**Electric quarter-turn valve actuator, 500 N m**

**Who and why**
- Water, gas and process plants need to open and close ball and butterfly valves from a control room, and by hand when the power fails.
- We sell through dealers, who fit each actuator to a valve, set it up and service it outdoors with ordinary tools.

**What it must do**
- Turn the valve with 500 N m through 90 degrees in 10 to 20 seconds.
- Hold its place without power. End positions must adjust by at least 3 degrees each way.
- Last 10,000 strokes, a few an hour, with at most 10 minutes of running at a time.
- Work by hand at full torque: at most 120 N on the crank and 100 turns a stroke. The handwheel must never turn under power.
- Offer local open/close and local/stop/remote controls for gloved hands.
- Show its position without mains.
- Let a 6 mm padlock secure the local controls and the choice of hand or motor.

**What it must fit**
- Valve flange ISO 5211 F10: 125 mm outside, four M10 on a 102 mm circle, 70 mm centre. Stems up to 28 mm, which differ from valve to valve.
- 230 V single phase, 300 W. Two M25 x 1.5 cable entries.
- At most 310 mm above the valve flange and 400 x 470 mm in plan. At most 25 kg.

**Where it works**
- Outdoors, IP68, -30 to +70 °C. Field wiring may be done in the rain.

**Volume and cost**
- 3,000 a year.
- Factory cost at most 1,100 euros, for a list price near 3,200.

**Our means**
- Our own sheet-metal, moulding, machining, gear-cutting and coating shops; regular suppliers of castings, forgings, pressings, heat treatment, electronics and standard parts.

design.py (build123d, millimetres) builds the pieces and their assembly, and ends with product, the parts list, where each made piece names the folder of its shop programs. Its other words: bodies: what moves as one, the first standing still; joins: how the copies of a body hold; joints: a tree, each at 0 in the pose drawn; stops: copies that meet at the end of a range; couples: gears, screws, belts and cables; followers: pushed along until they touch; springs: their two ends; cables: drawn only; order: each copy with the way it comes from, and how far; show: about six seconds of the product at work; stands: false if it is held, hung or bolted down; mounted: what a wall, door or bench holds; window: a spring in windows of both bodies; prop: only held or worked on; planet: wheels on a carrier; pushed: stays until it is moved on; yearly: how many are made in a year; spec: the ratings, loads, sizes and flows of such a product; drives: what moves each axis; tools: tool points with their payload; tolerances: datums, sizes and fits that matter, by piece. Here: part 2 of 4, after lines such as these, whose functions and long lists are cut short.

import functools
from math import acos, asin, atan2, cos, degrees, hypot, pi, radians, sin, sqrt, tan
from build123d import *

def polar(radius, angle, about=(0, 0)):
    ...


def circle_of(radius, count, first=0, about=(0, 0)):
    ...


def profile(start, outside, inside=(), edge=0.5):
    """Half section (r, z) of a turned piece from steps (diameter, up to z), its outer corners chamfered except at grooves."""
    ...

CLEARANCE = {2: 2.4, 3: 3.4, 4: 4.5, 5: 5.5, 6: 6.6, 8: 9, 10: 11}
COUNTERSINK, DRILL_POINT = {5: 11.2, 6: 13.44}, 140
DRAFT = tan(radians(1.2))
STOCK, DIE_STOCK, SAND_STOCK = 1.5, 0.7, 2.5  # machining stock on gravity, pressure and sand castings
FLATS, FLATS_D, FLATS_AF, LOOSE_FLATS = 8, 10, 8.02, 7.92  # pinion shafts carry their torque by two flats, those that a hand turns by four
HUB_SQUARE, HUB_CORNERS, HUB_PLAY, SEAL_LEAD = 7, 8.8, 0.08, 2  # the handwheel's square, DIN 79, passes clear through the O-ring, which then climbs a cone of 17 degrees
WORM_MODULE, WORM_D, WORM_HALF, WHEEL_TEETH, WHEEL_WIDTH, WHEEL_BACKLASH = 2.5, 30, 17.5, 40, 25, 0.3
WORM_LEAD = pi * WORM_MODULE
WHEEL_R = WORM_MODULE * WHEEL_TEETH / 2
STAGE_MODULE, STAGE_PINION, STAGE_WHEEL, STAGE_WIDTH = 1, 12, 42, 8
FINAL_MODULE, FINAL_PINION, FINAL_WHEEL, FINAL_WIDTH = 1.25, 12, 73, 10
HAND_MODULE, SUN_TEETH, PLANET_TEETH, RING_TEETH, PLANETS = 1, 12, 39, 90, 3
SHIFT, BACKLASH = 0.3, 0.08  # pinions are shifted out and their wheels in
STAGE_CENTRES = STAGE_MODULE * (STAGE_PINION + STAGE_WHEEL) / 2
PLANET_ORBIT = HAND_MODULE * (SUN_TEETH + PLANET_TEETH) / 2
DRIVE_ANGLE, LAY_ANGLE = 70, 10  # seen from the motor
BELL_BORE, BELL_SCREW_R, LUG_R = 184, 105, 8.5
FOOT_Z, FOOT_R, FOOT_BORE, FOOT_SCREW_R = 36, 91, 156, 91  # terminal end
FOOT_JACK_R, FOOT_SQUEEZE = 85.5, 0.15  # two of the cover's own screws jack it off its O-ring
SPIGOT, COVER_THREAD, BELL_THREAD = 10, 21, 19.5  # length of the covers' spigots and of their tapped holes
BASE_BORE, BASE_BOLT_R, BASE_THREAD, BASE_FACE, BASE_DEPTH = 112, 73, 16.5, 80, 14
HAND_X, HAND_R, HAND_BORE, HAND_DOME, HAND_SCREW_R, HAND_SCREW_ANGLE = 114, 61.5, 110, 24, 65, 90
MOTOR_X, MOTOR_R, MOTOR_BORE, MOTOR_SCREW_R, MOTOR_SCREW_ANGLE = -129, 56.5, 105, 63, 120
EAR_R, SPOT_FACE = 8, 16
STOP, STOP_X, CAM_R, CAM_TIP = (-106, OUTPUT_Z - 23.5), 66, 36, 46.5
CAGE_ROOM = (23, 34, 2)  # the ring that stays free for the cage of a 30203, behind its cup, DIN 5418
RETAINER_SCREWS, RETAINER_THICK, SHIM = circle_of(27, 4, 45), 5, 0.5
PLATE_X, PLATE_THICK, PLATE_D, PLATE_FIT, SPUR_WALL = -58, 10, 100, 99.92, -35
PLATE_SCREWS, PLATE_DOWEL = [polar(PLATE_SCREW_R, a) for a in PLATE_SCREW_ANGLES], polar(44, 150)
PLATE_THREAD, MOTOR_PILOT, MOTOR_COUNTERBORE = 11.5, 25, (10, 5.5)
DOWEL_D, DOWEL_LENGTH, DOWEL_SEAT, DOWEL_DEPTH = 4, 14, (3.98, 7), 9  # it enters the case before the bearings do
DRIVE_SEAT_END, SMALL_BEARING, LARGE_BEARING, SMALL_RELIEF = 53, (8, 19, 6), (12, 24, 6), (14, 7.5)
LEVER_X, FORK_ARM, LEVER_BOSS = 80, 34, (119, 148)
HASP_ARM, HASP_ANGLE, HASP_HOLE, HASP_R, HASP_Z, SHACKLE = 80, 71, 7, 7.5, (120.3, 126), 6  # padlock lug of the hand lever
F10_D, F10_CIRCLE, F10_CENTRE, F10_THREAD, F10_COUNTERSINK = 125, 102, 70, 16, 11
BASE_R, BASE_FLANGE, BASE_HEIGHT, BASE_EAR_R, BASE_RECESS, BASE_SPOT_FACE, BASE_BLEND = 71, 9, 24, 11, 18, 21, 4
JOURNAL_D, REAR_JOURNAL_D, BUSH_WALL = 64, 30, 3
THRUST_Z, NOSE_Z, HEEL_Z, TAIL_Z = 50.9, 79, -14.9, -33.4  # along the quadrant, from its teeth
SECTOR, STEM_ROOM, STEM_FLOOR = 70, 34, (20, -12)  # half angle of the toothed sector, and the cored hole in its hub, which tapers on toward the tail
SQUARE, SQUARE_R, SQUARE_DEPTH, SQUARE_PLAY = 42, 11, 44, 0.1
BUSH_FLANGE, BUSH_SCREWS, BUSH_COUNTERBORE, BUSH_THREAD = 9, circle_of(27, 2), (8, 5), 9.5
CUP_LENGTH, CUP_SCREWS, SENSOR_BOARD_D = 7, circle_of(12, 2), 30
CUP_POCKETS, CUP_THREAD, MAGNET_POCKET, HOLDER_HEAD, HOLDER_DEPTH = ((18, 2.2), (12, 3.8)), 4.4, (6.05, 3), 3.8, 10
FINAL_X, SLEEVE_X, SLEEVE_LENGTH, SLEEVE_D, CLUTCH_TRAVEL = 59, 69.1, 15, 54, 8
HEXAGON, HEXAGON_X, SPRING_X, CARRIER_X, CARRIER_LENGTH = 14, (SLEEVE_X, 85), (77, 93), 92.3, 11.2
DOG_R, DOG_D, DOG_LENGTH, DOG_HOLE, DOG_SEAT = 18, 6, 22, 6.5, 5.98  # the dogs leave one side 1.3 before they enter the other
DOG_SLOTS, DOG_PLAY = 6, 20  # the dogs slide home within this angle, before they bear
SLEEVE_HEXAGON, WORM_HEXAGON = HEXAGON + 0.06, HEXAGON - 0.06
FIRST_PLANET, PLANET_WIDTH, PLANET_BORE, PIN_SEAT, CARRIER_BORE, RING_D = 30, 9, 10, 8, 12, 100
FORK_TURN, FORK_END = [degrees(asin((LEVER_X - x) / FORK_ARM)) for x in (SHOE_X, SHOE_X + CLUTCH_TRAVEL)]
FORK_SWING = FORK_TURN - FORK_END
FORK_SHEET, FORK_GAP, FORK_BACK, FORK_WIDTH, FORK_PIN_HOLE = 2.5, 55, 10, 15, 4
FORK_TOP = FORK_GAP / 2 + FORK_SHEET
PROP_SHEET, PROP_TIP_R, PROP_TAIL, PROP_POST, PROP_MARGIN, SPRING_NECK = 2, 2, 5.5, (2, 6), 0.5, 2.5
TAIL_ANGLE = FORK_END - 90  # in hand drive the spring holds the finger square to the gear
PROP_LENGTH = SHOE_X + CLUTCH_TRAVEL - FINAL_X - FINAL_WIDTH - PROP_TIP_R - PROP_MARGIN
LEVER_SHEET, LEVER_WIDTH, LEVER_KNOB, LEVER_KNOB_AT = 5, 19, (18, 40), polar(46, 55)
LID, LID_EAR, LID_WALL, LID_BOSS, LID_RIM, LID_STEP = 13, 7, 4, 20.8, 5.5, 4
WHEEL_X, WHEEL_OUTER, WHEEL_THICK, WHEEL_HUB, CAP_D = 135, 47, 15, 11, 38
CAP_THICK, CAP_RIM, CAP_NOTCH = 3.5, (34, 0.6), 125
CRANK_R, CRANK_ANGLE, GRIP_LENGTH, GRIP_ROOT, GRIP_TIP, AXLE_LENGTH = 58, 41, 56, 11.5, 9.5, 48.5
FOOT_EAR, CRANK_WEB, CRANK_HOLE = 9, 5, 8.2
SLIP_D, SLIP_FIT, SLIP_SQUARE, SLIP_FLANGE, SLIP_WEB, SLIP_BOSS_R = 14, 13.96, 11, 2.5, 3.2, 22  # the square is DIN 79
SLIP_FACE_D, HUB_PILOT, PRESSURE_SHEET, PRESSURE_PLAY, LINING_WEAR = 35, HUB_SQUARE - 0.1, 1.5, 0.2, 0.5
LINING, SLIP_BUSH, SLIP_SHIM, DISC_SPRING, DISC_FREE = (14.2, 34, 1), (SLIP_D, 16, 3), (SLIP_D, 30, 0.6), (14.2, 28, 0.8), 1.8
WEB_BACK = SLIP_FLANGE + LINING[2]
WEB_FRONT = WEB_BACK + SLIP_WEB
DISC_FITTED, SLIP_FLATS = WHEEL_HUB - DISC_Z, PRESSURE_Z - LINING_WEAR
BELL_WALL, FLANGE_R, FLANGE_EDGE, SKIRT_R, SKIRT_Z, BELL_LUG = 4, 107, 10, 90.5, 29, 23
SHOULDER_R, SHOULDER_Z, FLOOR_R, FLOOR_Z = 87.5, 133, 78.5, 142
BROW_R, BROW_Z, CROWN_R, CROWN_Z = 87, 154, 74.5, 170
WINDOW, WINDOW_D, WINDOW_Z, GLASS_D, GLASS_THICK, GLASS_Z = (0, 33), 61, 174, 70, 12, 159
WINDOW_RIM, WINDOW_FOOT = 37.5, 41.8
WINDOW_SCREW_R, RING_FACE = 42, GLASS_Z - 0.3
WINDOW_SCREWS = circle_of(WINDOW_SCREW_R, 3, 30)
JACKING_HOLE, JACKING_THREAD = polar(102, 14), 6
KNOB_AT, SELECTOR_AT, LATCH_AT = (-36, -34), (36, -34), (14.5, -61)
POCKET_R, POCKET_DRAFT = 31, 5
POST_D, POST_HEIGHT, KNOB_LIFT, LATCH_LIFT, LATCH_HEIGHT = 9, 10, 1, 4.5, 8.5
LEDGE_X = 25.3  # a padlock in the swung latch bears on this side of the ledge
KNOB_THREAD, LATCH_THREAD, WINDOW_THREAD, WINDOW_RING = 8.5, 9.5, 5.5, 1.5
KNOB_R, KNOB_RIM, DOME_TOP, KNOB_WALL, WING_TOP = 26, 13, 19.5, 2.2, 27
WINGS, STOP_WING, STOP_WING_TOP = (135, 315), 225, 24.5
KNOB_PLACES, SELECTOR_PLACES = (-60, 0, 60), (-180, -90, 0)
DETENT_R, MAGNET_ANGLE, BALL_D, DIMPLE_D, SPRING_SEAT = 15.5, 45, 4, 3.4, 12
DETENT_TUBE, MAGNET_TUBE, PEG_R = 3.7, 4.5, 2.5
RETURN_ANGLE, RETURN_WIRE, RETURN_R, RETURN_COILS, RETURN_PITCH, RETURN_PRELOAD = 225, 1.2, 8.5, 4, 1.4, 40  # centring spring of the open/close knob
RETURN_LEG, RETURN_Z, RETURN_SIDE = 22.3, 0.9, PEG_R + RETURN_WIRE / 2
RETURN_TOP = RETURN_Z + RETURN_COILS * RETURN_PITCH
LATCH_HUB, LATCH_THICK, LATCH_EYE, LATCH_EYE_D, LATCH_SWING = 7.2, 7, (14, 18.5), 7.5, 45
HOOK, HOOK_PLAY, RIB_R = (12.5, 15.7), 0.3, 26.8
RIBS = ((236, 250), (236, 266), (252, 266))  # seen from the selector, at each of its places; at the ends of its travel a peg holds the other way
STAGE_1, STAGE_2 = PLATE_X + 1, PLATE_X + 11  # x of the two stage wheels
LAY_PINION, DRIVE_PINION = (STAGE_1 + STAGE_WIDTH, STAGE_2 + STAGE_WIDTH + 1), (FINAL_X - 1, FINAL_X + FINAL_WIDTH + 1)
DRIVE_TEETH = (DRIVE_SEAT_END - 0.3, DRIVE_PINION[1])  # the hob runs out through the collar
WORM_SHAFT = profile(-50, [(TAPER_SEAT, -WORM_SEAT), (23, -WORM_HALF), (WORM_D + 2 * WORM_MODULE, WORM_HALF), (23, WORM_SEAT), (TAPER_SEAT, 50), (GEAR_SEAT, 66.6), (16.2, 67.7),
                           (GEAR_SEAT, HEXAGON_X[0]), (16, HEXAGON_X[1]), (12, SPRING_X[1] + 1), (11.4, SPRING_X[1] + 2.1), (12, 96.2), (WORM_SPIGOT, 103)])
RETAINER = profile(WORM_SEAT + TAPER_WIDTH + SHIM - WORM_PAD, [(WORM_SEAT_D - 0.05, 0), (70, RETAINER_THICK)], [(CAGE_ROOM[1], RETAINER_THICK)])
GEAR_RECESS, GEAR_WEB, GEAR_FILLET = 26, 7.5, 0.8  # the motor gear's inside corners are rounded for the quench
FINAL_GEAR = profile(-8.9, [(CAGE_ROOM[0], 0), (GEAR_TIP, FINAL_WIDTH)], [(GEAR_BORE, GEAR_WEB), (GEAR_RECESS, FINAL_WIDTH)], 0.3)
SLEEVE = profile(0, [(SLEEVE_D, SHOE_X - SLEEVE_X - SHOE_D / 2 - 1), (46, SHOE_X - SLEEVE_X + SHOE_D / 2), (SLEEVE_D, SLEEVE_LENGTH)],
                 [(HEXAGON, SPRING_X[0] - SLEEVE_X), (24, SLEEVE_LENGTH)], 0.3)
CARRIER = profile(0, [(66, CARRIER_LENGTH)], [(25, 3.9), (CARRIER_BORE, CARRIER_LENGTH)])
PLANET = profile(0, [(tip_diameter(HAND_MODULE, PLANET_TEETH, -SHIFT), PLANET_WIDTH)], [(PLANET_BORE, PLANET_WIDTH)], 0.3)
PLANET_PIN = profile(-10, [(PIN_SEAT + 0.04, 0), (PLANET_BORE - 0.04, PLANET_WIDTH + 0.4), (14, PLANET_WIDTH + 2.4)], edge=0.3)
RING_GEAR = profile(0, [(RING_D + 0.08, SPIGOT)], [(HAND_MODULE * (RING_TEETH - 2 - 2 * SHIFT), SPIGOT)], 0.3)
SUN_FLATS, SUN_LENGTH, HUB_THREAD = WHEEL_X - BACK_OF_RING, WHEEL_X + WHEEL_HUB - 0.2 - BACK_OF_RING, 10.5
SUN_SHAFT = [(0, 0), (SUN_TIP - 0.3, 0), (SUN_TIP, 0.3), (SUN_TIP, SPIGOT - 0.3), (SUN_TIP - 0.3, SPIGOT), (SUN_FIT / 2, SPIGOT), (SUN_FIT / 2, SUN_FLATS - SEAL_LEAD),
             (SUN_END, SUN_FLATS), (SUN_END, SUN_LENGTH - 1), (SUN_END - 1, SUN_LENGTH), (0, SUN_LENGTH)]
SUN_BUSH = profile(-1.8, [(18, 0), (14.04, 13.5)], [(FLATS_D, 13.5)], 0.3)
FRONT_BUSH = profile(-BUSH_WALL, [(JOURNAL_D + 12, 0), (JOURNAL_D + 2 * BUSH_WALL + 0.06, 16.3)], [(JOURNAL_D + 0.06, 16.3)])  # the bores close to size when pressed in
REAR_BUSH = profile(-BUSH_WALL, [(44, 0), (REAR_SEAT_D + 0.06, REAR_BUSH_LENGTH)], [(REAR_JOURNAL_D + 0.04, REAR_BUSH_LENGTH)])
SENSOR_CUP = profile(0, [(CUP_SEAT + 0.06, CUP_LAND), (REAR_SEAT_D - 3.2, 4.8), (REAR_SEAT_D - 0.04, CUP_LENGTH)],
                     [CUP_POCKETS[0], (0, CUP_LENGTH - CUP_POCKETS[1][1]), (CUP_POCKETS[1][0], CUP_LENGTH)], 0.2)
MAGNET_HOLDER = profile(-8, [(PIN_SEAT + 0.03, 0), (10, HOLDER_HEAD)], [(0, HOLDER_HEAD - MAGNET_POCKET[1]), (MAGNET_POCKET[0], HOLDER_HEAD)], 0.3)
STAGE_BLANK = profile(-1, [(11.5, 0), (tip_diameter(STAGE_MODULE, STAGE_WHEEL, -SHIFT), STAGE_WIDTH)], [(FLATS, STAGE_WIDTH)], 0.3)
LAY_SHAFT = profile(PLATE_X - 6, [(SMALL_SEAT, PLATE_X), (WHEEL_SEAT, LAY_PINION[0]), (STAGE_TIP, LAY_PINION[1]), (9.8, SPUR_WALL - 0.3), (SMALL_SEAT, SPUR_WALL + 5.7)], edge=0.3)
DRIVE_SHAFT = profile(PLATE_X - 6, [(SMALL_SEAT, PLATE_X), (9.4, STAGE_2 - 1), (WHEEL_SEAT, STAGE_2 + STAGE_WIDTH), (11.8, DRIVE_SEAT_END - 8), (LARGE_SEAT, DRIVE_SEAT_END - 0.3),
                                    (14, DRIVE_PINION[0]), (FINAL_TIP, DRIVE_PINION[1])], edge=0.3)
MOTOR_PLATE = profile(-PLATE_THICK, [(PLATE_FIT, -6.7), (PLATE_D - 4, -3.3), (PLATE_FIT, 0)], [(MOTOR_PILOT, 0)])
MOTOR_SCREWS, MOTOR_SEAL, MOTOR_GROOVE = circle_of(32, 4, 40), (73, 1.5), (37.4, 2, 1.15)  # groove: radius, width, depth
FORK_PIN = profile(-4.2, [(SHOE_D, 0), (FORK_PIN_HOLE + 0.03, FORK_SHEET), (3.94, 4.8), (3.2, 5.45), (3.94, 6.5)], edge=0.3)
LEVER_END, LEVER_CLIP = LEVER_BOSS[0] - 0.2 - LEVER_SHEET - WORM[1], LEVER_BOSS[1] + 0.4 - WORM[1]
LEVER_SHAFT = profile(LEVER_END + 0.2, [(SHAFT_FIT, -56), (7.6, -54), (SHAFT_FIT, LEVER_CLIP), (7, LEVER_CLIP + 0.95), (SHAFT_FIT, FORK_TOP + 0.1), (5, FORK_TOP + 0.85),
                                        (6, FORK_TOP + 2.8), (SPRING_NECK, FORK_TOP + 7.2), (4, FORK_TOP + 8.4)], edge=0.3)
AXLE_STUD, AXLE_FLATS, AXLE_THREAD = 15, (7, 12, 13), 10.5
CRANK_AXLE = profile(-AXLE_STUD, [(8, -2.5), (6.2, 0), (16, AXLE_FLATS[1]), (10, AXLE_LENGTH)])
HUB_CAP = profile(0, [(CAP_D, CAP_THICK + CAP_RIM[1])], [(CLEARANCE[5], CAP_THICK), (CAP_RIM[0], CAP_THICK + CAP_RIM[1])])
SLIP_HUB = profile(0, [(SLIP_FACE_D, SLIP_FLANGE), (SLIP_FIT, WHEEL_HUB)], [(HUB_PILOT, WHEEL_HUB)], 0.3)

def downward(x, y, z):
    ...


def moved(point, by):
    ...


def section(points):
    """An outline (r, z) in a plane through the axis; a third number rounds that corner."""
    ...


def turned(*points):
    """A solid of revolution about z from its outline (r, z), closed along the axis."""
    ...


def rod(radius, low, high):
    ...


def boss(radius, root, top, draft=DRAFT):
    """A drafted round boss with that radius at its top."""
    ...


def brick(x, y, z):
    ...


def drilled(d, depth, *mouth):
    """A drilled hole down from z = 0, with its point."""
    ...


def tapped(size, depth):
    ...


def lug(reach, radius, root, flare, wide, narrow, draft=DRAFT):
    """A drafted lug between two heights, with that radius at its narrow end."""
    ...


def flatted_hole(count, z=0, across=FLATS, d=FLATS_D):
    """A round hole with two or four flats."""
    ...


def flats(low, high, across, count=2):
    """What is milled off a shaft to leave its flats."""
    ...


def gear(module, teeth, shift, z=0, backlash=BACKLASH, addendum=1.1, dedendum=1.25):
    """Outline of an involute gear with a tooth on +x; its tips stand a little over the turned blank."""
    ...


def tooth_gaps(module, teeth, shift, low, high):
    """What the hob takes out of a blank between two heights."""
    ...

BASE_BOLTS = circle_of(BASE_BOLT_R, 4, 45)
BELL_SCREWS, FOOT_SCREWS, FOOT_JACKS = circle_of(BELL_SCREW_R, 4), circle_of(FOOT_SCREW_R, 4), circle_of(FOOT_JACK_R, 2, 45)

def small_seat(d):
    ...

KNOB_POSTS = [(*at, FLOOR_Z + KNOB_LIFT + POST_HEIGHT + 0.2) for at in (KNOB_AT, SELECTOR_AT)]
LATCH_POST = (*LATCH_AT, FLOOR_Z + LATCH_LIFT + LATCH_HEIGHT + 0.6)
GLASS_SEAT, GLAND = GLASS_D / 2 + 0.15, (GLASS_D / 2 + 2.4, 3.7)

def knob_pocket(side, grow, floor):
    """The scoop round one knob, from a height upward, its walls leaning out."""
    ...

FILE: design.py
def stop_pegs(places):
    """Where the knob's two tubes meet a peg at the ends of its travel."""
    gap = lambda tube: 2 * degrees(asin((tube + PEG_R + 0.1) / 2 / DETENT_R))
    return [polar(DETENT_R, places[0] - gap(DETENT_TUBE)), polar(DETENT_R, places[-1] + MAGNET_ANGLE + gap(MAGNET_TUBE))]


def spigot_cuts(d, squeeze=0.2, cord=3):
    """What the lathe takes from round a cover's spigot: the fit, its lead-in and the O-ring's groove."""
    r, root, half = d / 2 - (0.06 if d in (BELL_BORE, HAND_BORE) else 0.03), d / 2 - (1 - squeeze) * cord, round(0.67 * cord, 1)  # the ring gear swells the handwheel cover's spigot to size
    return [(r - 0.6, -SPIGOT), (r, -SPIGOT + 1.5), (r, -5 - half), (root, -5 - half), (root, -5 + half), (r, -5 + half), (r, 0)]


def turned_spigot(d, squeeze=0.2):
    with BuildPart() as cut:
        revolve(section([(spigot_cuts(d)[0][0], -SPIGOT - 2), *spigot_cuts(d, squeeze), (d / 2 + 40, 0), (d / 2 + 40, -SPIGOT - 2)]), Axis.Z)
    return cut.part


@functools.cache
def bell_casting():
    wall, spigot = BELL_WALL, BELL_BORE / 2 + DIE_STOCK
    with BuildPart() as bell:
        add(turned((spigot, -SPIGOT), (spigot + 0.3, -DIE_STOCK), (FLANGE_R + 0.3, -DIE_STOCK), (FLANGE_R, FLANGE_EDGE, 3), (SKIRT_R, SKIRT_Z, 8), (BROW_R, BROW_Z, 10), (CROWN_R, CROWN_Z, 6)))
        for side in (1, -1):  # two scoops leave a dividing rib between them
            with BuildPart(mode=Mode.SUBTRACT) as scoop:
                add(knob_pocket(side, 0, SHOULDER_Z - 6))
                add(turned((SHOULDER_R + 7, SHOULDER_Z - 7), (FLOOR_R, FLOOR_Z, 4)), mode=Mode.SUBTRACT)
                fillet(scoop.edges(Select.NEW).filter_by(lambda edge: edge.center().Z > SHOULDER_Z - 5.9), 2)
            fillet(bell.edges(Select.NEW), 2.5)
        for k in range(4):
            add(Rot(0, 0, 90 * k) * lug(BELL_SCREW_R, LUG_R, SKIRT_R - 3, 28, -DIE_STOCK, BELL_LUG))
            fillet(bell.edges(Select.NEW), 3)
        with Locations(WINDOW):
            add(turned((WINDOW_FOOT, CROWN_Z - 1), (WINDOW_RIM, WINDOW_Z, 4)))
        with BuildPart():  # ledge under the latch
            with BuildSketch(Plane.XY.offset(SHOULDER_Z)), Locations((LEDGE_X, -SHOULDER_R)):
                Rectangle(LEDGE_X - 2, 38, align=(Align.MAX, Align.CENTER))
            extrude(amount=FLOOR_Z + LATCH_LIFT - 0.3 - SHOULDER_Z, taper=5)
            add(turned((SHOULDER_R - 0.5, SHOULDER_Z), (SHOULDER_R - 5.5, FLOOR_Z + LATCH_LIFT)), mode=Mode.INTERSECT)
        with BuildPart(mode=Mode.SUBTRACT):  # the room inside
            add(turned((SHOULDER_R - wall, SHOULDER_Z - 2), (BROW_R - wall, BROW_Z - 1.5), (CROWN_R - 2, CROWN_Z - wall)))
            add([knob_pocket(side, wall - 0.5, SHOULDER_Z - 3) for side in (1, -1)], mode=Mode.SUBTRACT)
            add(brick((-9, 9), (-SHOULDER_R, SELECTOR_AT[1] + 10), (SHOULDER_Z - 3, CROWN_Z)), mode=Mode.SUBTRACT)
            add(turned((BELL_BORE / 2 - 5, -SPIGOT), (SKIRT_R - wall - 0.3, SKIRT_Z), (SHOULDER_R - wall, SHOULDER_Z - 2), (FLOOR_R - 2, FLOOR_Z - wall)))
            with Locations(WINDOW):
                add(boss(GLASS_D / 2 + 5, CROWN_Z, RING_FACE, 2 * DRAFT), mode=Mode.SUBTRACT)
                with PolarLocations(0, 3, 30):
                    add(lug(WINDOW_SCREW_R, 4, 36, 15, CROWN_Z, RING_FACE, 2 * DRAFT), mode=Mode.SUBTRACT)
        with BuildPart(mode=Mode.SUBTRACT):  # flange cored out between the lugs
            revolve(section([(spigot + 0.3, -DIE_STOCK), (FLANGE_R - 3.5, -DIE_STOCK), (FLANGE_R - 3.8, FLANGE_EDGE - 1), (spigot + 2.8, FLANGE_EDGE + 9.5), (spigot + 0.8, FLANGE_EDGE + 9.5)]), Axis.Z)
            with Locations(*BELL_SCREWS):
                add(boss(7.3, SKIRT_Z, -2 * DIE_STOCK), mode=Mode.SUBTRACT)
            add(Pos(*JACKING_HOLE) * boss(6.3, SKIRT_Z, -2 * DIE_STOCK), mode=Mode.SUBTRACT)
        with Locations(*BELL_SCREWS):
            add(boss(3.5, -DIE_STOCK, BELL_LUG, 0.03), mode=Mode.SUBTRACT)
        with BuildPart(mode=Mode.SUBTRACT):  # the dividing rib and the floor under the latch's hub cored out from inside
            with BuildSketch(Plane.XY.offset(FLOOR_Z - wall - 1)), Locations((0, -50)):
                SlotOverall(54, 5, rotation=90)
            extrude(amount=21, taper=4.5)
            add(Pos(0, 7 - SHOULDER_R) * boss(1, SHOULDER_Z - 6, FLOOR_Z + 6, 0.08))
            add(Pos(*LATCH_AT) * boss(6, FLOOR_Z - wall - 1, FLOOR_Z - 0.5, 0.3))
        with Locations(WINDOW):
            add(turned((GLASS_D / 2 - DIE_STOCK, GLASS_Z - 2), (GLASS_D / 2 - DIE_STOCK - 0.4, GLASS_Z + GLASS_THICK - DIE_STOCK), (WINDOW_D / 2 - DIE_STOCK, GLASS_Z + GLASS_THICK - DIE_STOCK),
                       (WINDOW_D / 2 - DIE_STOCK - 0.2, WINDOW_Z)), mode=Mode.SUBTRACT)
        with Locations(JACKING_HOLE):
            add([boss(4.7, SKIRT_Z, FLANGE_EDGE, 2 * DRAFT), boss(1.8, -DIE_STOCK, FLANGE_EDGE, 0.04)], mode=Mode.SUBTRACT)
        for at, places, rests, pointer in ((KNOB_AT, KNOB_PLACES, [0], 45), (SELECTOR_AT, SELECTOR_PLACES, SELECTOR_PLACES, 135)):
            with Locations((*at, FLOOR_Z)):
                add([boss(8, 0, KNOB_LIFT, 0.2), boss(POST_D / 2 - 0.2, 0, KNOB_POSTS[0][2] - FLOOR_Z, 0.018)])
                with Locations(*stop_pegs(places)):
                    add(boss(PEG_R - 0.1, 0, 4, 0.03))
                with Locations(*[polar(DETENT_R, a) for a in rests]):  # detent dimples
                    Cone(0, DIMPLE_D / 2, DIMPLE_D / 2, align=(Align.CENTER, Align.CENTER, Align.MAX), mode=Mode.SUBTRACT)
                add(Rot(0, 0, pointer + 180) * lug(-KNOB_R - 3.7, 0.8, -POCKET_R - 3, 40, 0, 24, 0.04))
        with Locations((*polar(DETENT_R, RETURN_ANGLE, KNOB_AT), FLOOR_Z)):  # the centring spring's legs close on this peg
            add(boss(PEG_R - 0.1, 0, KNOB_LIFT + RETURN_TOP + 1.5, 0.018))
        with Locations((*LATCH_AT, FLOOR_Z)):
            add([boss(LATCH_HUB, 0, LATCH_LIFT, 0.03), boss(POST_D / 2 - 0.2, 0, LATCH_POST[2] - FLOOR_Z, 0.015)])
    return bell.part


def make_bell_cover():
    with BuildPart() as bell:
        add(bell_casting())
        with BuildPart(mode=Mode.SUBTRACT):
            add(turned_spigot(BELL_BORE))
            with Locations(*BELL_SCREWS):
                add(rod(CLEARANCE[8] / 2, -1, BELL_LUG))
            with Locations(JACKING_HOLE):
                add(rod(JACKING_THREAD / 2, -1, FLANGE_EDGE + 1))
            with Locations(downward(*WINDOW, GLASS_Z)):  # glass seat and O-ring gland
                add([rod(GLAND[0], -GLAND[1], 1), rod(GLASS_SEAT, -GLASS_THICK, 0), rod(WINDOW_D / 2, GLASS_Z - WINDOW_Z, 0)])
            with Locations(*[downward(*moved(p, WINDOW), RING_FACE) for p in WINDOW_SCREWS]):
                add(tapped(3, WINDOW_THREAD))
            with Locations(*KNOB_POSTS):
                add(tapped(4, KNOB_THREAD))
            add(Pos(*LATCH_POST) * tapped(6, LATCH_THREAD))
    return bell.part


# ---------------------------------------------------------------- lids, base and output

HAND_LID = (HAND_R, HAND_BORE, HAND_SCREW_R)
MOTOR_LID = (MOTOR_R, MOTOR_BORE, MOTOR_SCREW_R)
RING_SEAT = [(RING_D / 2 + 0.5, -SPIGOT), (RING_D / 2, -SPIGOT + 0.5), (RING_D / 2, 0)]


@functools.cache
def lid_casting(radius, spigot, screws, hub=False):
    """A flat lid with three lugs; the handwheel's has a hub for its shaft."""
    outer, inner = spigot / 2 + STOCK, spigot / 2 - 5 - STOCK * hub
    with BuildPart() as lid:
        add(turned((outer, -SPIGOT), (outer + 0.3, -STOCK), (radius + 0.15, -STOCK), (radius - 0.05, LID_RIM, 1.2), (radius - LID_STEP, LID_RIM, 1), (radius - LID_STEP - 0.5, LID, 3)))
        with PolarLocations(0, 3):
            add(lug(screws, EAR_R - 0.5, radius - LID_STEP - 2.5, 20, -STOCK, LID_EAR + 1))
        add(turned((inner, -SPIGOT), (inner - 1, LID - LID_WALL, 3)), mode=Mode.SUBTRACT)
        if hub:
            add([boss(11, LID, LID_BOSS + STOCK, 0.04), boss(11, LID, HUB_BORE[0][1] - STOCK, 0.06)])
    return lid.part


def lid_screw_holes(screws):
    return [Pos(*p) * hole for p in circle_of(screws, 3) for hole in (rod(CLEARANCE[8] / 2, -1, LID), rod(SPOT_FACE / 2, LID_EAR, LID + 1))]


HUB_FACE, HUB_BORE = 13, [(7.3, 2), (7, 2.3), (7, LID_BOSS - 2), (5.2, LID_BOSS - 2), (5.2, LID_BOSS)]


def make_handwheel_cover():
    with BuildPart() as lid:
        add(lid_casting(*HAND_LID, True))
        add([turned_spigot(HAND_BORE), *lid_screw_holes(HAND_SCREW_R), turned(*RING_SEAT)], mode=Mode.SUBTRACT)
        add([turned(*HUB_BORE), rod(HUB_FACE, 0, HUB_BORE[0][1]), rod(HUB_FACE, LID_BOSS, LID_BOSS + 2)], mode=Mode.SUBTRACT)
    return lid.part


def make_motor_cover():
    with BuildPart() as lid:
        add(lid_casting(*MOTOR_LID))
        add([turned_spigot(MOTOR_BORE), *lid_screw_holes(MOTOR_SCREW_R)], mode=Mode.SUBTRACT)
    return lid.part


@functools.cache
def terminal_cover_casting():
    outer, inner = FOOT_BORE / 2 + STOCK, FOOT_BORE / 2 - 5.5
    with BuildPart() as cover:
        add(turned((outer, -SPIGOT), (outer + 0.3, -STOCK), (FOOT_R, -STOCK), (FOOT_R - 0.3, 5, 2), (inner + 5, 6.5, 3), (inner + 4, FOOT_Z, 6)))
        with PolarLocations(0, 4):
            add(lug(FOOT_SCREW_R, EAR_R, inner + 2, 20, -STOCK, FOOT_EAR))
        with PolarLocations(0, 2, 45):
            add(lug(FOOT_JACK_R, EAR_R, inner + 2, 20, -STOCK, FOOT_EAR))
        add(turned((inner, -SPIGOT), (inner - 1.2, FOOT_Z - 4, 3)), mode=Mode.SUBTRACT)
    return cover.part


def make_terminal_cover():
    with BuildPart() as cover:
        add(terminal_cover_casting())
        add(turned_spigot(FOOT_BORE, FOOT_SQUEEZE), mode=Mode.SUBTRACT)
        with Locations(*FOOT_SCREWS):
            Hole(CLEARANCE[8] / 2)
        with Locations(*FOOT_JACKS):
            Hole(8 / 2)
    return cover.part


F10_HOLES, BASE_CORED = circle_of(F10_CIRCLE / 2, 4, 45), JOURNAL_D / 2 - SAND_STOCK
BASE_INSIDE = [(JOURNAL_D / 2 + BUSH_WALL + 0.5, -SPIGOT), (JOURNAL_D / 2 + BUSH_WALL, -SPIGOT + 0.5), (JOURNAL_D / 2 + BUSH_WALL, 11), (JOURNAL_D / 2 + 0.3, 11),
               (JOURNAL_D / 2 + 0.3, 14.5), (F10_CENTRE / 2 + 1, 14.5), (F10_CENTRE / 2 + 1, BASE_HEIGHT)]


@functools.cache
def base_casting():
    stock, lean = SAND_STOCK, 2 * DRAFT
    with BuildPart() as base:
        add(boss(BASE_BORE / 2 + stock, -stock, -SPIGOT - stock, lean))
        add(turned((BASE_R + 0.5, -stock), (BASE_R, BASE_FLANGE, 1.5), (F10_D / 2 + 0.4, BASE_FLANGE, BASE_BLEND), (F10_D / 2, BASE_HEIGHT + stock)))
        with PolarLocations(0, 4, 45):
            add(lug(BASE_BOLT_R, BASE_EAR_R, 48, 50, -stock, BASE_FLANGE + 0.5, lean))
        with BuildPart(mode=Mode.SUBTRACT):  # the face is sunk between its rim and four pads
            add(boss(F10_D / 2 - 5.2, BASE_HEIGHT + stock, BASE_RECESS, 0.06))
            with PolarLocations(0, 4, 225):
                add(lug(-F10_CIRCLE / 2, 8, -F10_D / 2, 20, BASE_RECESS, BASE_HEIGHT + stock, 0.1), mode=Mode.SUBTRACT)
        add([boss(BASE_CORED, end, -stock, lean) for end in (-SPIGOT - stock, BASE_HEIGHT)], mode=Mode.SUBTRACT)
    return base.part

def make_base():
    with BuildPart() as base:
        add(base_casting())
        with BuildPart(mode=Mode.SUBTRACT):
            add([turned_spigot(BASE_BORE), rod(BASE_R, -SPIGOT - 5, -SPIGOT), rod(BASE_R, BASE_HEIGHT, BASE_HEIGHT + 5), turned(*BASE_INSIDE)])
            with Locations(*BASE_BOLTS):
                add([rod(CLEARANCE[10] / 2, -1, BASE_FLANGE), rod(BASE_SPOT_FACE / 2, BASE_FLANGE, BASE_HEIGHT)])
            with Locations(*[(*p, BASE_HEIGHT) for p in F10_HOLES]):
                add([tapped(10, F10_THREAD), turned((F10_COUNTERSINK / 2, 0), (F10_COUNTERSINK / 2 - 1, -1))])
    return base.part


WHEEL_TIP, THROAT_R, WHEEL_GAPS = WHEEL_R + 1.5 * WORM_MODULE, WORM_D / 2 - WORM_MODULE, range(-8, 9)
WORM_TIP, ROOT_ROOM = WORM_D / 2 + WORM_MODULE, 0.8


def sector(radius, half, z):
    with BuildSketch(Plane.XY.offset(z)) as sketch:
        with BuildLine():
            ends = [polar(radius, 90 + way * half) for way in (-1, 1)]
            ThreePointArc(ends[0], (0, radius), ends[1])
            Polyline(ends[1], polar(radius - 26, 105 + half), polar(radius - 26, 75 - half), ends[0])
        make_face()
    return sketch.sketch


def stop_cam(radius, z):
    """The hub with a square corner, whose two faces meet the stop bolts at the ends of the stroke."""
    tip = CAM_TIP - 1.5 + radius - CAM_R
    with BuildSketch(Plane.XY.offset(z)) as sketch:
        with BuildLine():
            side, cut = polar(radius, -45), radius * sqrt(2) - tip
            ThreePointArc(side, (0, radius), (-side[0], side[1]))
            Polyline((-side[0], side[1]), (-cut, -tip), (cut, -tip), side)
        make_face()
    return sketch.sketch


def stem_room():
    return turned((STEM_FLOOR[0] / 2, STEM_FLOOR[1], 5), (STEM_ROOM / 2, 0, 5), (STEM_ROOM / 2, NOSE_Z + SAND_STOCK))


@functools.cache
def quadrant_casting():
    stock, half = SAND_STOCK, WHEEL_WIDTH / 2
    with BuildPart() as quadrant:
        loft([sector(WHEEL_TIP + stock + 0.6, SECTOR + 0.4, -half), sector(WHEEL_TIP + stock, SECTOR, half)], ruled=True)
        loft([stop_cam(CAM_R + 0.9, -half), stop_cam(CAM_R - 0.4, THRUST_Z + stock)], ruled=True)
        add(boss(JOURNAL_D / 2 + stock - 0.5, 0, NOSE_Z + stock, 0.018))
        add([boss(22, -half, HEEL_Z - stock, 0.1), boss(REAR_JOURNAL_D / 2 + stock, -half, TAIL_Z - stock)])
        add(stem_room(), mode=Mode.SUBTRACT)
    return quadrant.part


def square(play, z):
    with BuildSketch(Plane.XY.offset(z)) as sketch:
        RectangleRounded(SQUARE - play, SQUARE - play, SQUARE_R)
    return sketch.sketch


def wheel_flank(z, height, side):
    """The point of the quadrant's flank that the worm touches at that height over the pitch line, z off the middle plane."""
    below, rise = WORM_D / 2 - height, WORM_LEAD / 2 / pi
    radius = hypot(below, z)
    thread = rise * atan2(z, below) + side * (WORM_LEAD / 4 + WHEEL_BACKLASH / 2 - (radius - WORM_D / 2) * tan(radians(20)))
    contact = -height / (rise * z / radius**2 + side * tan(radians(20)) * below / radius)
    return polar(hypot(contact, WHEEL_R + height), degrees(atan2(WHEEL_R + height, contact) + (contact - thread) / WHEEL_R))


def wheel_gap(z):
    """A section of the gap on +y. It wraps round the worm, which bears on a line across the tooth."""
    foot = WORM_TIP + ROOT_ROOM * (2 * z / WORM_D) ** 4  # toward the faces the flanks run on past the worm's tip, so the root isn't undercut
    low, root = [WORM_D / 2 - sqrt(r**2 - z**2) for r in (foot, WORM_TIP + ROOT_ROOM)]
    left, right = ([wheel_flank(z, low + share * (WHEEL_TIP - WHEEL_R - low), side) for share in (0, 0.6, 1)] for side in (-1, 1))
    with BuildSketch(Plane.XY.offset(z)) as sketch:
        with BuildLine():
            ThreePointArc(left[0], (Vector(left[0]) + Vector(right[0])).normalized() * (WHEEL_R + root), right[0])
            ThreePointArc(right)
            Line(right[-1], left[-1])
            ThreePointArc(left[::-1])
        make_face()
    return sketch.sketch


@functools.cache
def throated_gap():
    with BuildPart() as gap:
        loft([wheel_gap(k / 4 * (WHEEL_WIDTH / 2 + 0.2)) for k in range(-4, 5)])
    return gap.part


QUADRANT_NOSE = [(JOURNAL_D / 2 - 1.03, NOSE_Z), (JOURNAL_D / 2 - 0.03, NOSE_Z - 2), (JOURNAL_D / 2 - 0.03, THRUST_Z)]
QUADRANT_TAIL = [(REAR_JOURNAL_D / 2 - 1.02, TAIL_Z), (REAR_JOURNAL_D / 2 - 0.02, TAIL_Z + 1), (REAR_JOURNAL_D / 2 - 0.02, HEEL_Z)]


def make_quadrant():
    with BuildPart() as quadrant:
        add(quadrant_casting())
        add(turned(*QUADRANT_TAIL, (WHEEL_TIP, HEEL_Z), (WHEEL_TIP, THRUST_Z), *QUADRANT_NOSE[::-1]), mode=Mode.INTERSECT)
        Torus(WHEEL_R + WORM_D / 2, THROAT_R, mode=Mode.SUBTRACT)
        for every_other in (WHEEL_GAPS[::2], WHEEL_GAPS[1::2]):
            add([Rot(0, 0, k * 360 / WHEEL_TEETH) * throated_gap() for k in every_other], mode=Mode.SUBTRACT)
        extrude(square(0, NOSE_Z), -SQUARE_DEPTH - 1, mode=Mode.SUBTRACT)
        with Locations(*[(*p, NOSE_Z) for p in BUSH_SCREWS]):
            add(tapped(4, BUSH_THREAD), mode=Mode.SUBTRACT)
        add(downward(0, 0, TAIL_Z) * drilled(PIN_SEAT, HOLDER_DEPTH), mode=Mode.SUBTRACT)
    return quadrant.part


DRIVE_BUSH = profile(-SQUARE_DEPTH, [(52, 0), (F10_CENTRE - 0.1, BUSH_FLANGE)], edge=0.8)


def make_drive_bush():
    """Blank: the valve's maker bores it to suit the stem."""
    with BuildPart() as bush:
        revolve(section(DRIVE_BUSH), Axis.Z)
        with BuildPart(mode=Mode.SUBTRACT):
            add(rod(30, -SQUARE_DEPTH, 0))
            extrude(square(SQUARE_PLAY, 0), -SQUARE_DEPTH, mode=Mode.SUBTRACT)
        with Locations(*[(*p, BUSH_FLANGE) for p in BUSH_SCREWS]):
            CounterBoreHole(CLEARANCE[4] / 2, BUSH_COUNTERBORE[0] / 2, BUSH_COUNTERBORE[1], BUSH_FLANGE)
    return bush.part


def plain(outline):
    with BuildPart() as piece:
        revolve(section(outline), Axis.Z)
    return piece.part


def make_front_bush():
    return plain(FRONT_BUSH)


def make_rear_bush():
    return plain(REAR_BUSH)


def make_handwheel_bush():
    return plain(SUN_BUSH)


def make_magnet_holder():
    return plain(MAGNET_HOLDER)


def make_sensor_cup():
    with BuildPart() as cup:
        revolve(section(SENSOR_CUP), Axis.Z)
        with Locations(*[downward(*p, 0) for p in CUP_SCREWS]):
            add(tapped(2, CUP_THREAD), mode=Mode.SUBTRACT)
    return cup.part


# ---------------------------------------------------------------- gear train

WORM_ROOT = WORM_D / 2 - 1.25 * WORM_MODULE
WORM_GROOVE = WORM_LEAD / 2 - 2.5 * WORM_MODULE * tan(radians(20))  # its width at the root


def hexagon(across, z):
    with BuildSketch(Plane.XY.offset(z)) as sketch:
        RegularPolygon(across / 2, 6, major_radius=False)
    return sketch.sketch


def make_worm_shaft():
    """Left-handed, so that the handwheel closes the valve clockwise; its hardened flanks are polished, not thread-ground"""
    top = WORM_D / 2 + WORM_MODULE + 0.5
    wide = WORM_GROOVE / 2 + (top - WORM_ROOT) * tan(radians(20))
    with BuildPart(mode=Mode.PRIVATE) as groove:
        sweep(section([(WORM_ROOT, -WORM_GROOVE / 2), (top, -wide), (top, wide), (WORM_ROOT, WORM_GROOVE / 2)]), Edge.make_helix(WORM_LEAD, WORM_LEAD, WORM_D / 2, lefthand=True), is_frenet=True)
    with BuildPart() as worm:
        revolve(section(WORM_SHAFT), Axis.Z)
        for k in range(-4, 4):
            add(Pos(0, 0, k * WORM_LEAD) * Rot(0, 0, 90) * groove.part, mode=Mode.SUBTRACT)
        with BuildPart(mode=Mode.SUBTRACT):
            add(rod(10, *HEXAGON_X))
            extrude(hexagon(WORM_HEXAGON, HEXAGON_X[0]), HEXAGON_X[1] - HEXAGON_X[0], mode=Mode.SUBTRACT)
    return worm.part


def make_bearing_retainer():
    with BuildPart() as retainer:
        revolve(section(RETAINER), Axis.Z)
        with Locations(*[(*p, RETAINER_THICK) for p in RETAINER_SCREWS]):
            CounterSinkHole(CLEARANCE[6] / 2, COUNTERSINK[6] / 2, 7, 90)
    return retainer.part


DOGS, PLANET_PINS = circle_of(DOG_R, 3), circle_of(PLANET_ORBIT, PLANETS, FIRST_PLANET)
GEAR_SLOT, CARRIER_SLOT = 0, -DOG_PLAY / 2  # where the first slot starts


def dog_slots(first):
    with BuildSketch() as sketch:
        with BuildLine(mode=Mode.PRIVATE) as path:
            CenterArc((0, 0), DOG_R, first, DOG_PLAY)
        with PolarLocations(0, DOG_SLOTS):
            SlotArc(path.wire(), DOG_HOLE)
    return sketch.sketch


def make_motor_gear():
    with BuildPart() as wheel:
        corners = [(CAGE_ROOM[0] / 2, 0), (GEAR_RECESS / 2, GEAR_WEB)]
        revolve(section([(*p, GEAR_FILLET) if p in corners else p for p in FINAL_GEAR]), Axis.Z)
        add(tooth_gaps(FINAL_MODULE, FINAL_WHEEL, -SHIFT, 0, FINAL_WIDTH), mode=Mode.SUBTRACT)
        extrude(dog_slots(GEAR_SLOT), FINAL_WIDTH, dir=(0, 0, 1), mode=Mode.SUBTRACT)
    return wheel.part


def make_stage_wheel():
    with BuildPart() as wheel:
        revolve(section(STAGE_BLANK), Axis.Z)
        add(tooth_gaps(STAGE_MODULE, STAGE_WHEEL, -SHIFT, 0, STAGE_WIDTH), mode=Mode.SUBTRACT)
        extrude(flatted_hole(2, z=-1), STAGE_WIDTH + 1, mode=Mode.SUBTRACT)
    return wheel.part


def make_lay_shaft():
    with BuildPart() as shaft:
        revolve(section(LAY_SHAFT), Axis.Z)
        add(tooth_gaps(STAGE_MODULE, STAGE_PINION, SHIFT, *LAY_PINION), mode=Mode.SUBTRACT)
        add(flats(PLATE_X, LAY_PINION[0], FLATS_AF), mode=Mode.SUBTRACT)
    return shaft.part


def make_drive_shaft():
    with BuildPart() as shaft:
        revolve(section(DRIVE_SHAFT), Axis.Z)
        add(tooth_gaps(FINAL_MODULE, FINAL_PINION, SHIFT, *DRIVE_TEETH), mode=Mode.SUBTRACT)
        add(flats(PLATE_X, STAGE_2 + STAGE_WIDTH, FLATS_AF), mode=Mode.SUBTRACT)
    return shaft.part


PLATE_SEATS = [polar(STAGE_CENTRES, a) for a in (DRIVE_ANGLE, LAY_ANGLE)]


def make_motor_plate():
    with BuildPart() as plate:
        revolve(section(MOTOR_PLATE), Axis.Z)
        with BuildSketch(Plane.XY.offset(-PLATE_THICK)):
            Circle(MOTOR_GROOVE[0] + MOTOR_GROOVE[1] / 2)
            Circle(MOTOR_GROOVE[0] - MOTOR_GROOVE[1] / 2, mode=Mode.SUBTRACT)
        extrude(amount=MOTOR_GROOVE[2], mode=Mode.SUBTRACT)
        with Locations(*PLATE_SEATS):
            add(small_seat(SMALL_BEARING[1]), mode=Mode.SUBTRACT)
        with Locations(*MOTOR_SCREWS):
            CounterBoreHole(CLEARANCE[5] / 2, MOTOR_COUNTERBORE[0] / 2, MOTOR_COUNTERBORE[1], PLATE_THICK)
        with Locations(*PLATE_SCREWS):
            Hole(CLEARANCE[4] / 2)
        with Locations(PLATE_DOWEL):
            add(drilled(*DOWEL_SEAT), mode=Mode.SUBTRACT)
    return plate.part


def make_clutch_sleeve():
    with BuildPart() as sleeve:
        revolve(section(SLEEVE), Axis.Z)
        extrude(hexagon(SLEEVE_HEXAGON, 0), SLEEVE_LENGTH, mode=Mode.SUBTRACT)
        with Locations(*DOGS):
            Hole(DOG_SEAT / 2)
    return sleeve.part


def make_planet_carrier():
    with BuildPart() as carrier:
        revolve(section(CARRIER), Axis.Z)
        extrude(dog_slots(CARRIER_SLOT), CARRIER_LENGTH, dir=(0, 0, 1), mode=Mode.SUBTRACT)
        with Locations(*PLANET_PINS):
            Hole(PIN_SEAT / 2)
    return carrier.part


def make_planet():
    with BuildPart() as planet:
        revolve(section(PLANET), Axis.Z)
        add(tooth_gaps(HAND_MODULE, PLANET_TEETH, -SHIFT, 0, PLANET_WIDTH), mode=Mode.SUBTRACT)
    return planet.part


def make_planet_pin():
    return plain(PLANET_PIN)


def ring_teeth():
    return gear(HAND_MODULE, RING_TEETH, -SHIFT, 0, -BACKLASH, addendum=1.25, dedendum=1.3)


def make_ring_gear():
    """Knurled outside, where it is pressed into the cover."""
    with BuildPart() as ring:
        revolve(section(RING_GEAR), Axis.Z)
        extrude(ring_teeth(), SPIGOT, dir=(0, 0, 1), mode=Mode.SUBTRACT)
    return ring.part


def make_handwheel_shaft():
    with BuildPart() as shaft:
        revolve(section(SUN_SHAFT), Axis.Z)
        add(tooth_gaps(HAND_MODULE, SUN_TEETH, SHIFT, 0, SPIGOT), mode=Mode.SUBTRACT)
        add([*flats(SUN_FLATS, SUN_LENGTH, HUB_SQUARE - HUB_PLAY, 4), Pos(0, 0, SUN_LENGTH) * tapped(5, HUB_THREAD)], mode=Mode.SUBTRACT)
    return shaft.part


def fork_arm():
    half, tip = FORK_WIDTH / 2, 5
    with BuildSketch() as sketch:
        with BuildLine():
            Polyline((tip, FORK_ARM), (half, 8), (half, -20), (-half, -20), (-half, 8), (-tip, FORK_ARM))
            ThreePointArc((-tip, FORK_ARM), (0, FORK_ARM + tip), (tip, FORK_ARM))
        make_face()
    return sketch.sketch


def make_clutch_fork():
    """A channel on the lever's shaft; its arms reach along +y to the sleeve's groove."""
    with BuildPart() as fork:
        with BuildSketch(Plane.YZ):
            with Locations((FORK_ARM - FORK_BACK, 0)):
                RectangleRounded(2 * (FORK_ARM + FORK_SHEET), 2 * FORK_TOP, 2 * FORK_SHEET)
                RectangleRounded(2 * FORK_ARM, FORK_GAP, FORK_SHEET, mode=Mode.SUBTRACT)
        extrude(amount=FORK_WIDTH / 2, both=True)
        extrude(fork_arm(), FORK_TOP + 1, both=True, mode=Mode.INTERSECT)
        extrude(flatted_hole(4), FORK_TOP + 1, both=True, mode=Mode.SUBTRACT)
        with Locations((0, FORK_ARM)):
            Hole(FORK_PIN_HOLE / 2)
    return fork.part


def make_fork_pin():
    return plain(FORK_PIN)


def make_prop():
    """Its finger lies along -x; the spring on its tail stands it up on the motor gear's face."""
    with BuildPart() as prop:
        with BuildSketch():
            Circle(4.2)
            SlotCenterPoint((-PROP_LENGTH / 2, 0), (0, 0), 2 * PROP_TIP_R)
            SlotCenterPoint(polar(PROP_TAIL / 2, TAIL_ANGLE), (0, 0), PROP_POST[0] + 2 * PROP_SHEET)
            Circle(2.1, mode=Mode.SUBTRACT)
            with Locations(polar(PROP_TAIL, TAIL_ANGLE)):
                Circle(PROP_POST[0] / 2, mode=Mode.SUBTRACT)
        extrude(amount=PROP_SHEET)
    return prop.part


LEVER_FLATS = ((LEVER_END, LEVER_END + LEVER_SHEET), (-FORK_TOP, FORK_TOP + 0.1))


def make_lever_shaft():
    with BuildPart() as shaft:
        revolve(section(LEVER_SHAFT), Axis.Z)
        add([cut for span in LEVER_FLATS for cut in flats(*span, LOOSE_FLATS, 4)], mode=Mode.SUBTRACT)
        add(downward(0, 0, LEVER_SHAFT[0][1]) * tapped(4, KNOB_THREAD), mode=Mode.SUBTRACT)
    return shaft.part


def lever_blank():
    """In motor drive a padlock goes through its eye and the case's lug; in hand drive one in the lug alone stands behind its heel."""
    eye, heel = [polar(HASP_ARM, HASP_ANGLE - FORK_TURN + more) for more in (0, FORK_SWING - degrees((HASP_R + SHACKLE - HASP_HOLE / 2) / HASP_ARM))]
    with BuildSketch() as sketch:
        for start, end, width in (((0, 0), LEVER_KNOB_AT, LEVER_WIDTH), (LEVER_KNOB_AT, eye, 2 * HASP_R - 1), (eye, heel, 2 * HASP_R)):
            SlotCenterPoint((Vector(start) + Vector(end)) / 2, end, width)
        with Locations(eye):
            Circle(HASP_HOLE / 2, mode=Mode.SUBTRACT)
    return sketch.sketch


def make_hand_lever():
    with BuildPart() as lever:
        extrude(lever_blank(), LEVER_SHEET)
        extrude(flatted_hole(4), LEVER_SHEET, mode=Mode.SUBTRACT)
        with Locations((*LEVER_KNOB_AT, LEVER_SHEET)):
            CounterSinkHole(CLEARANCE[6] / 2, COUNTERSINK[6] / 2, LEVER_SHEET, 90)
    return lever.part


# ---------------------------------------------------------------- handwheel and crank


@functools.cache
def handwheel_casting():
    rim, top = WHEEL_OUTER, WHEEL_THICK
    with BuildPart() as wheel:
        add(turned((rim, 0), (rim - 0.4, top, 3), (rim - 8, top, 2), (rim - 11, top - 6, 2), (CAP_D / 2 + 5, top - 6, 1.5), (CAP_D / 2 + 3.5, top, 1),
                   (CAP_D / 2 + 0.6, top), (CAP_D / 2, WEB_FRONT, 1)))
        add(lug(CRANK_R, GRIP_ROOT, rim - 9, 18, 0, top))
        add(Rot(0, 0, CAP_NOTCH) * lug(CAP_D / 2 + 3, 2.5, CAP_D / 2 - 2, 0, top, WHEEL_HUB, 0.1), mode=Mode.SUBTRACT)  # to prise the cap out
        with BuildPart(mode=Mode.SUBTRACT):  # hollow at the back
            revolve(section([(0, 0), (rim - 3, 0), (rim - 3.6, top - 3), (rim - 6.5, top - 3), (rim - 9.5, top - 9),
                             (SLIP_BOSS_R + 0.4, top - 9, 1), (SLIP_BOSS_R, WEB_BACK, 1), (0, WEB_BACK)]), Axis.Z)
            add(lug(CRANK_R, GRIP_ROOT - 3.2, rim - 6, 18, 0, top - CRANK_WEB, 0.05))
        add(Pos(CRANK_R, 0) * boss(3.4, 0, top, 0.035), mode=Mode.SUBTRACT)
    return wheel.part


def make_handwheel():
    with BuildPart() as wheel:
        add(handwheel_casting())
        Hole(SLIP_BUSH[1] / 2)
        with Locations((CRANK_R, 0)):
            Hole(CRANK_HOLE / 2)
    return wheel.part


def make_slip_hub():
    """The hub screw clamps it on the shaft's square; the wheel drives its flange and the pressure plate by friction alone"""
    with BuildPart() as hub:
        revolve(section(SLIP_HUB), Axis.Z)
        extrude(flatted_hole(4, across=HUB_SQUARE, d=HUB_CORNERS), WHEEL_HUB, mode=Mode.SUBTRACT)
        add(flats(SLIP_FLATS, WHEEL_HUB, SLIP_SQUARE, 4), mode=Mode.SUBTRACT)
    return hub.part


def make_pressure_plate():
    """It slides on the slip hub's square, so that spring, cap and screw carry no torque"""
    with BuildPart() as disc:
        with BuildSketch():
            Circle(SLIP_FACE_D / 2)
            add(flatted_hole(4, across=SLIP_SQUARE + PRESSURE_PLAY, d=SLIP_D + PRESSURE_PLAY), mode=Mode.SUBTRACT)
        extrude(amount=PRESSURE_SHEET)
    return disc.part


def make_hub_cap():
    with BuildPart() as cap:
        revolve(section(HUB_CAP), Axis.Z)
        with Locations((0, 0, CAP_THICK)):
            CounterSinkHole(CLEARANCE[5] / 2, COUNTERSINK[5] / 2, 4, 90)
    return cap.part


def make_crank_axle():
    with BuildPart() as axle:
        revolve(section(CRANK_AXLE), Axis.Z)
        add([*flats(*AXLE_FLATS), Pos(0, 0, AXLE_LENGTH) * tapped(4, AXLE_THREAD)], mode=Mode.SUBTRACT)
    return axle.part


GRIP_WEB = (AXLE_LENGTH - 4, AXLE_LENGTH - 0.5)


def make_crank_grip():
    with BuildPart() as grip:
        revolve(section([(8.3, 0), (GRIP_ROOT, 0), (GRIP_TIP, GRIP_LENGTH, 2.2), (6.7, GRIP_LENGTH), (6.4, GRIP_WEB[1]),
                         (5.15, GRIP_WEB[1]), (5.2, GRIP_WEB[0]), (6.9, GRIP_WEB[0]), (8.15, 12.5)]), Axis.Z)
    return grip.part


# ---------------------------------------------------------------- knobs and latch

DOME_R = (KNOB_R**2 + (DOME_TOP - KNOB_RIM) ** 2) / 2 / (DOME_TOP - KNOB_RIM)
KNOB_SKIRT, SELECTOR_SKIRT, KNOB_PARTING, CAP_RADII = 25.2, 23.5, KNOB_RIM - 2, (25.2, 22)
CAP_PEGS = [polar(15, a) for a in (90, 180)]


def dome(lift, *side):
    """A drum of that outline under the knobs' spherical top, raised by lift."""
    with BuildPart() as solid:
        add(turned(*side))
        with Locations((0, 0, DOME_TOP - DOME_R)):
            Sphere(DOME_R + lift, rotation=(90, 0, 0), mode=Mode.INTERSECT)
    return solid.part


def wing():
    """A finger wing along +x, broad toward the middle of the knob."""
    with BuildPart() as solid:
        for z, lean in ((KNOB_RIM, 0), (WING_TOP, 1)):
            end = KNOB_R + 1.3 - 3 * lean
            nose, waist, hip = (end - 1.5, 4.9 - lean), (18.5, 6.6 - lean), (12 + lean, 10.8 - 1.7 * lean)
            with BuildSketch(Plane.XY.offset(z)):
                with BuildLine():
                    flip = lambda p: (p[0], -p[1])
                    ThreePointArc(flip(nose), (end, 0), nose)
                    ThreePointArc(nose, waist, hip)
                    ThreePointArc(hip, (6.5 + lean, 0), flip(hip))
                    ThreePointArc(flip(hip), flip(waist), flip(nose))
                make_face()
        loft(ruled=True)
    return solid.part


def selector_ribs(start, end):
    """A pad on the skirt between two angles, less the path of the latch's hook."""
    with BuildPart() as ribs:
        add(boss(RIB_R - 0.2, KNOB_PARTING, 0, 0.018))
        for z, lean in ((0, 0.5), (KNOB_PARTING, 0)):
            with BuildSketch(Plane.XY.offset(z)):
                Polygon(*[polar(r, a) for r, a in ((SELECTOR_SKIRT - 0.5, start + lean), (2 * RIB_R, start + lean), (2 * RIB_R, end - lean), (SELECTOR_SKIRT - 0.5, end - lean))], align=None)
        loft(ruled=True, mode=Mode.INTERSECT)
        inner, outer = HOOK[0] - HOOK_PLAY, HOOK[1] + HOOK_PLAY
        with Locations(Vector(LATCH_AT) - Vector(SELECTOR_AT)):
            add(plain([(inner - 0.1, 0), (outer + 0.1, 0), (outer - 0.1, KNOB_PARTING), (inner + 0.1, KNOB_PARTING)]), mode=Mode.SUBTRACT)
    return ribs.part


@functools.cache
def knob_outside(selector):
    skirt = SELECTOR_SKIRT if selector else KNOB_SKIRT
    with BuildPart() as knob:
        add(dome(0, (skirt, 0), (skirt + 0.3, KNOB_PARTING - 2), (KNOB_R, KNOB_PARTING), (KNOB_R - 0.3, WING_TOP)))
        if selector:
            add(Rot(0, 0, STOP_WING) * lug(KNOB_R - 3.7, 4.3, 11, 16, KNOB_PARTING, STOP_WING_TOP, 0.05))
            add([Rot(0, 0, -place) * selector_ribs(*span) for place, span in zip(SELECTOR_PLACES, RIBS)])
    return knob.part

def knob_body(selector):
    skirt = SELECTOR_SKIRT if selector else KNOB_SKIRT
    detent, magnet = polar(DETENT_R, 0), polar(DETENT_R, MAGNET_ANGLE)
    with BuildPart() as knob:
        add(knob_outside(selector))
        with BuildPart(mode=Mode.SUBTRACT) as hollow:  # hollow underneath, round the hub and two tubes
            add(dome(-KNOB_WALL, (skirt - KNOB_WALL + 0.3, 0), (skirt - KNOB_WALL - 0.1, WING_TOP)))
            add(turned((6.6, 0), (6.8, POST_HEIGHT - 2, 0.6), (8.8, POST_HEIGHT - 2), (9, DOME_TOP)), mode=Mode.SUBTRACT)
            fillet(hollow.faces().filter_by(GeomType.SPHERE).edges().filter_by(Plane.XY), KNOB_WALL / 2)
            add([Pos(*detent) * boss(DETENT_TUBE, DOME_TOP, -0.6, 0.01), Pos(*magnet) * boss(MAGNET_TUBE, DOME_TOP, 0, 0.01),
                 *[Pos(*p) * boss(3, DOME_TOP, KNOB_RIM - 1.5) for p in CAP_PEGS]], mode=Mode.SUBTRACT)
            fillet(hollow.edges(Select.NEW).filter_by_position(Axis.Z, KNOB_RIM, DOME_TOP), KNOB_WALL / 4)
            add(Pos(*detent) * Rot(0, 0, 90 + MAGNET_ANGLE / 2) * lug(10, 0.7, 0, 0, DOME_TOP, 0.5, 0.01), mode=Mode.SUBTRACT)  # a web braces the tubes against the stop pegs
            if not selector:  # two ribs stand between the legs of the centring spring
                with Locations(*[Rot(0, 0, RETURN_ANGLE + 180) * Pos(0, side * (PEG_R - 0.75)) for side in (1, -1)]):
                    add(lug(2.7 - RETURN_LEG, 0.7, -skirt, 0, DOME_TOP, 0, 0.01), mode=Mode.SUBTRACT)
        if selector:
            with BuildPart(mode=Mode.SUBTRACT):  # the stop wing is cored out under the cap
                add(Rot(0, 0, STOP_WING) * lug(KNOB_R - 4.5, 2, 13.5, 16, STOP_WING_TOP, KNOB_RIM))
                add(dome(0, (KNOB_R, 0), (KNOB_R, WING_TOP)), mode=Mode.SUBTRACT)
        add(Pos(*detent) * boss(DETENT_TUBE, 0, -0.6, 0.01))
        with BuildPart(mode=Mode.SUBTRACT):
            add(turned((POST_D / 2 + 0.2, 0), (POST_D / 2 + 0.1, POST_HEIGHT), (6.8, POST_HEIGHT, 0.6), (7, STOP_WING_TOP + 1)))
            add(Pos(*detent) * turned((2.2, -1), (2.08, SPRING_SEAT), (1.3, SPRING_SEAT), (1.25, KNOB_RIM + 1.5)))
            add(Pos(*magnet) * turned((3.1, 0), (3.05, 5), (2.5, 5), (2.4, KNOB_RIM + 1.5)))
            with Locations(*CAP_PEGS):
                add(boss(1.55, DOME_TOP, KNOB_RIM, 0.01))
    return knob.part


def make_control_knob():
    return knob_body(False)


def make_selector_knob():
    return knob_body(True)


def knob_cap(selector):
    """The black top with its wings; two pegs set it on the knob."""
    with BuildPart() as cap:
        radius = CAP_RADII[selector]
        add(dome(KNOB_WALL, (radius, KNOB_RIM), (radius - 0.5, WING_TOP)))
        if selector:
            add(Pos(*polar(25, 268)) * boss(14, WING_TOP, KNOB_RIM - 1), mode=Mode.SUBTRACT)
            add(Rot(0, 0, STOP_WING) * lug(KNOB_R - 4.5, 3.9, 8.8, 16, KNOB_RIM + 3, STOP_WING_TOP + 2, 0.05))
        add([Rot(0, 0, angle) * wing() for angle in WINGS])
        add([Rot(0, 0, angle) * lug(20, 2.2, 11.5, 20, KNOB_RIM, WING_TOP - KNOB_WALL, 0.09) for angle in WINGS], mode=Mode.SUBTRACT)
        add(knob_outside(selector), mode=Mode.SUBTRACT)
        with Locations(*CAP_PEGS):
            add(boss(1.5, DOME_TOP - 1, KNOB_RIM + 1, 0.01))
    return cap.part


def make_knob_cap():
    return knob_cap(False)


def make_selector_cap():
    return knob_cap(True)


def make_centring_spring():
    """Its legs lie along +x, either side of the cover's peg; the knob carries one of them off and winds it up"""
    with BuildPart() as spring:
        with Locations((0, 0, RETURN_Z - RETURN_WIRE / 2 - 0.05)):
            add(make_ring(2 * RETURN_R - RETURN_WIRE - 0.1, 2 * RETURN_R + RETURN_WIRE + 0.1, RETURN_TOP - RETURN_Z + RETURN_WIRE + 0.1))
        for y, z in ((-RETURN_SIDE, RETURN_Z), (RETURN_SIDE, RETURN_TOP)):
            with BuildLine() as leg:
                Line((RETURN_LEG, y, z), (RETURN_R + RETURN_SIDE, y, z))
                TangentArc((RETURN_R + RETURN_SIDE, y, z), (RETURN_R, 0, z), tangent=(-1, 0, 0))
            with BuildSketch(Plane((RETURN_LEG, y, z), z_dir=(1, 0, 0))):
                Circle(RETURN_WIRE / 2)
            sweep(path=leg.wire())
    return spring.part


def latch_outline(inset, z):
    """A drop from the hub to the eye, along -y."""
    hub, waist, tip = LATCH_HUB - 0.3 - inset, LATCH_HUB + 1 - inset, LATCH_EYE_D / 2 + 3.2 - inset
    with BuildSketch(Plane.XY.offset(z)) as sketch:
        with BuildLine():
            shoulder, cheek = polar(hub, 15), polar(tip, -15, (0, -LATCH_EYE[1]))
            ThreePointArc(shoulder, (0, hub), (-shoulder[0], shoulder[1]))
            ThreePointArc(cheek, (0, -LATCH_EYE[1] - tip), (-cheek[0], cheek[1]))
            mirror(ThreePointArc(shoulder, (waist, -LATCH_EYE[1] / 2), cheek), Plane.YZ)
        make_face()
    return sketch.sketch


def latch_eye(grow=0):
    with BuildPart() as eye:
        with BuildSketch():
            SlotCenterPoint((0, -sum(LATCH_EYE) / 2), (0, -LATCH_EYE[1]), LATCH_EYE_D + 0.2 + grow)
        extrude(amount=LATCH_THICK - 1, taper=1)
    return eye.part
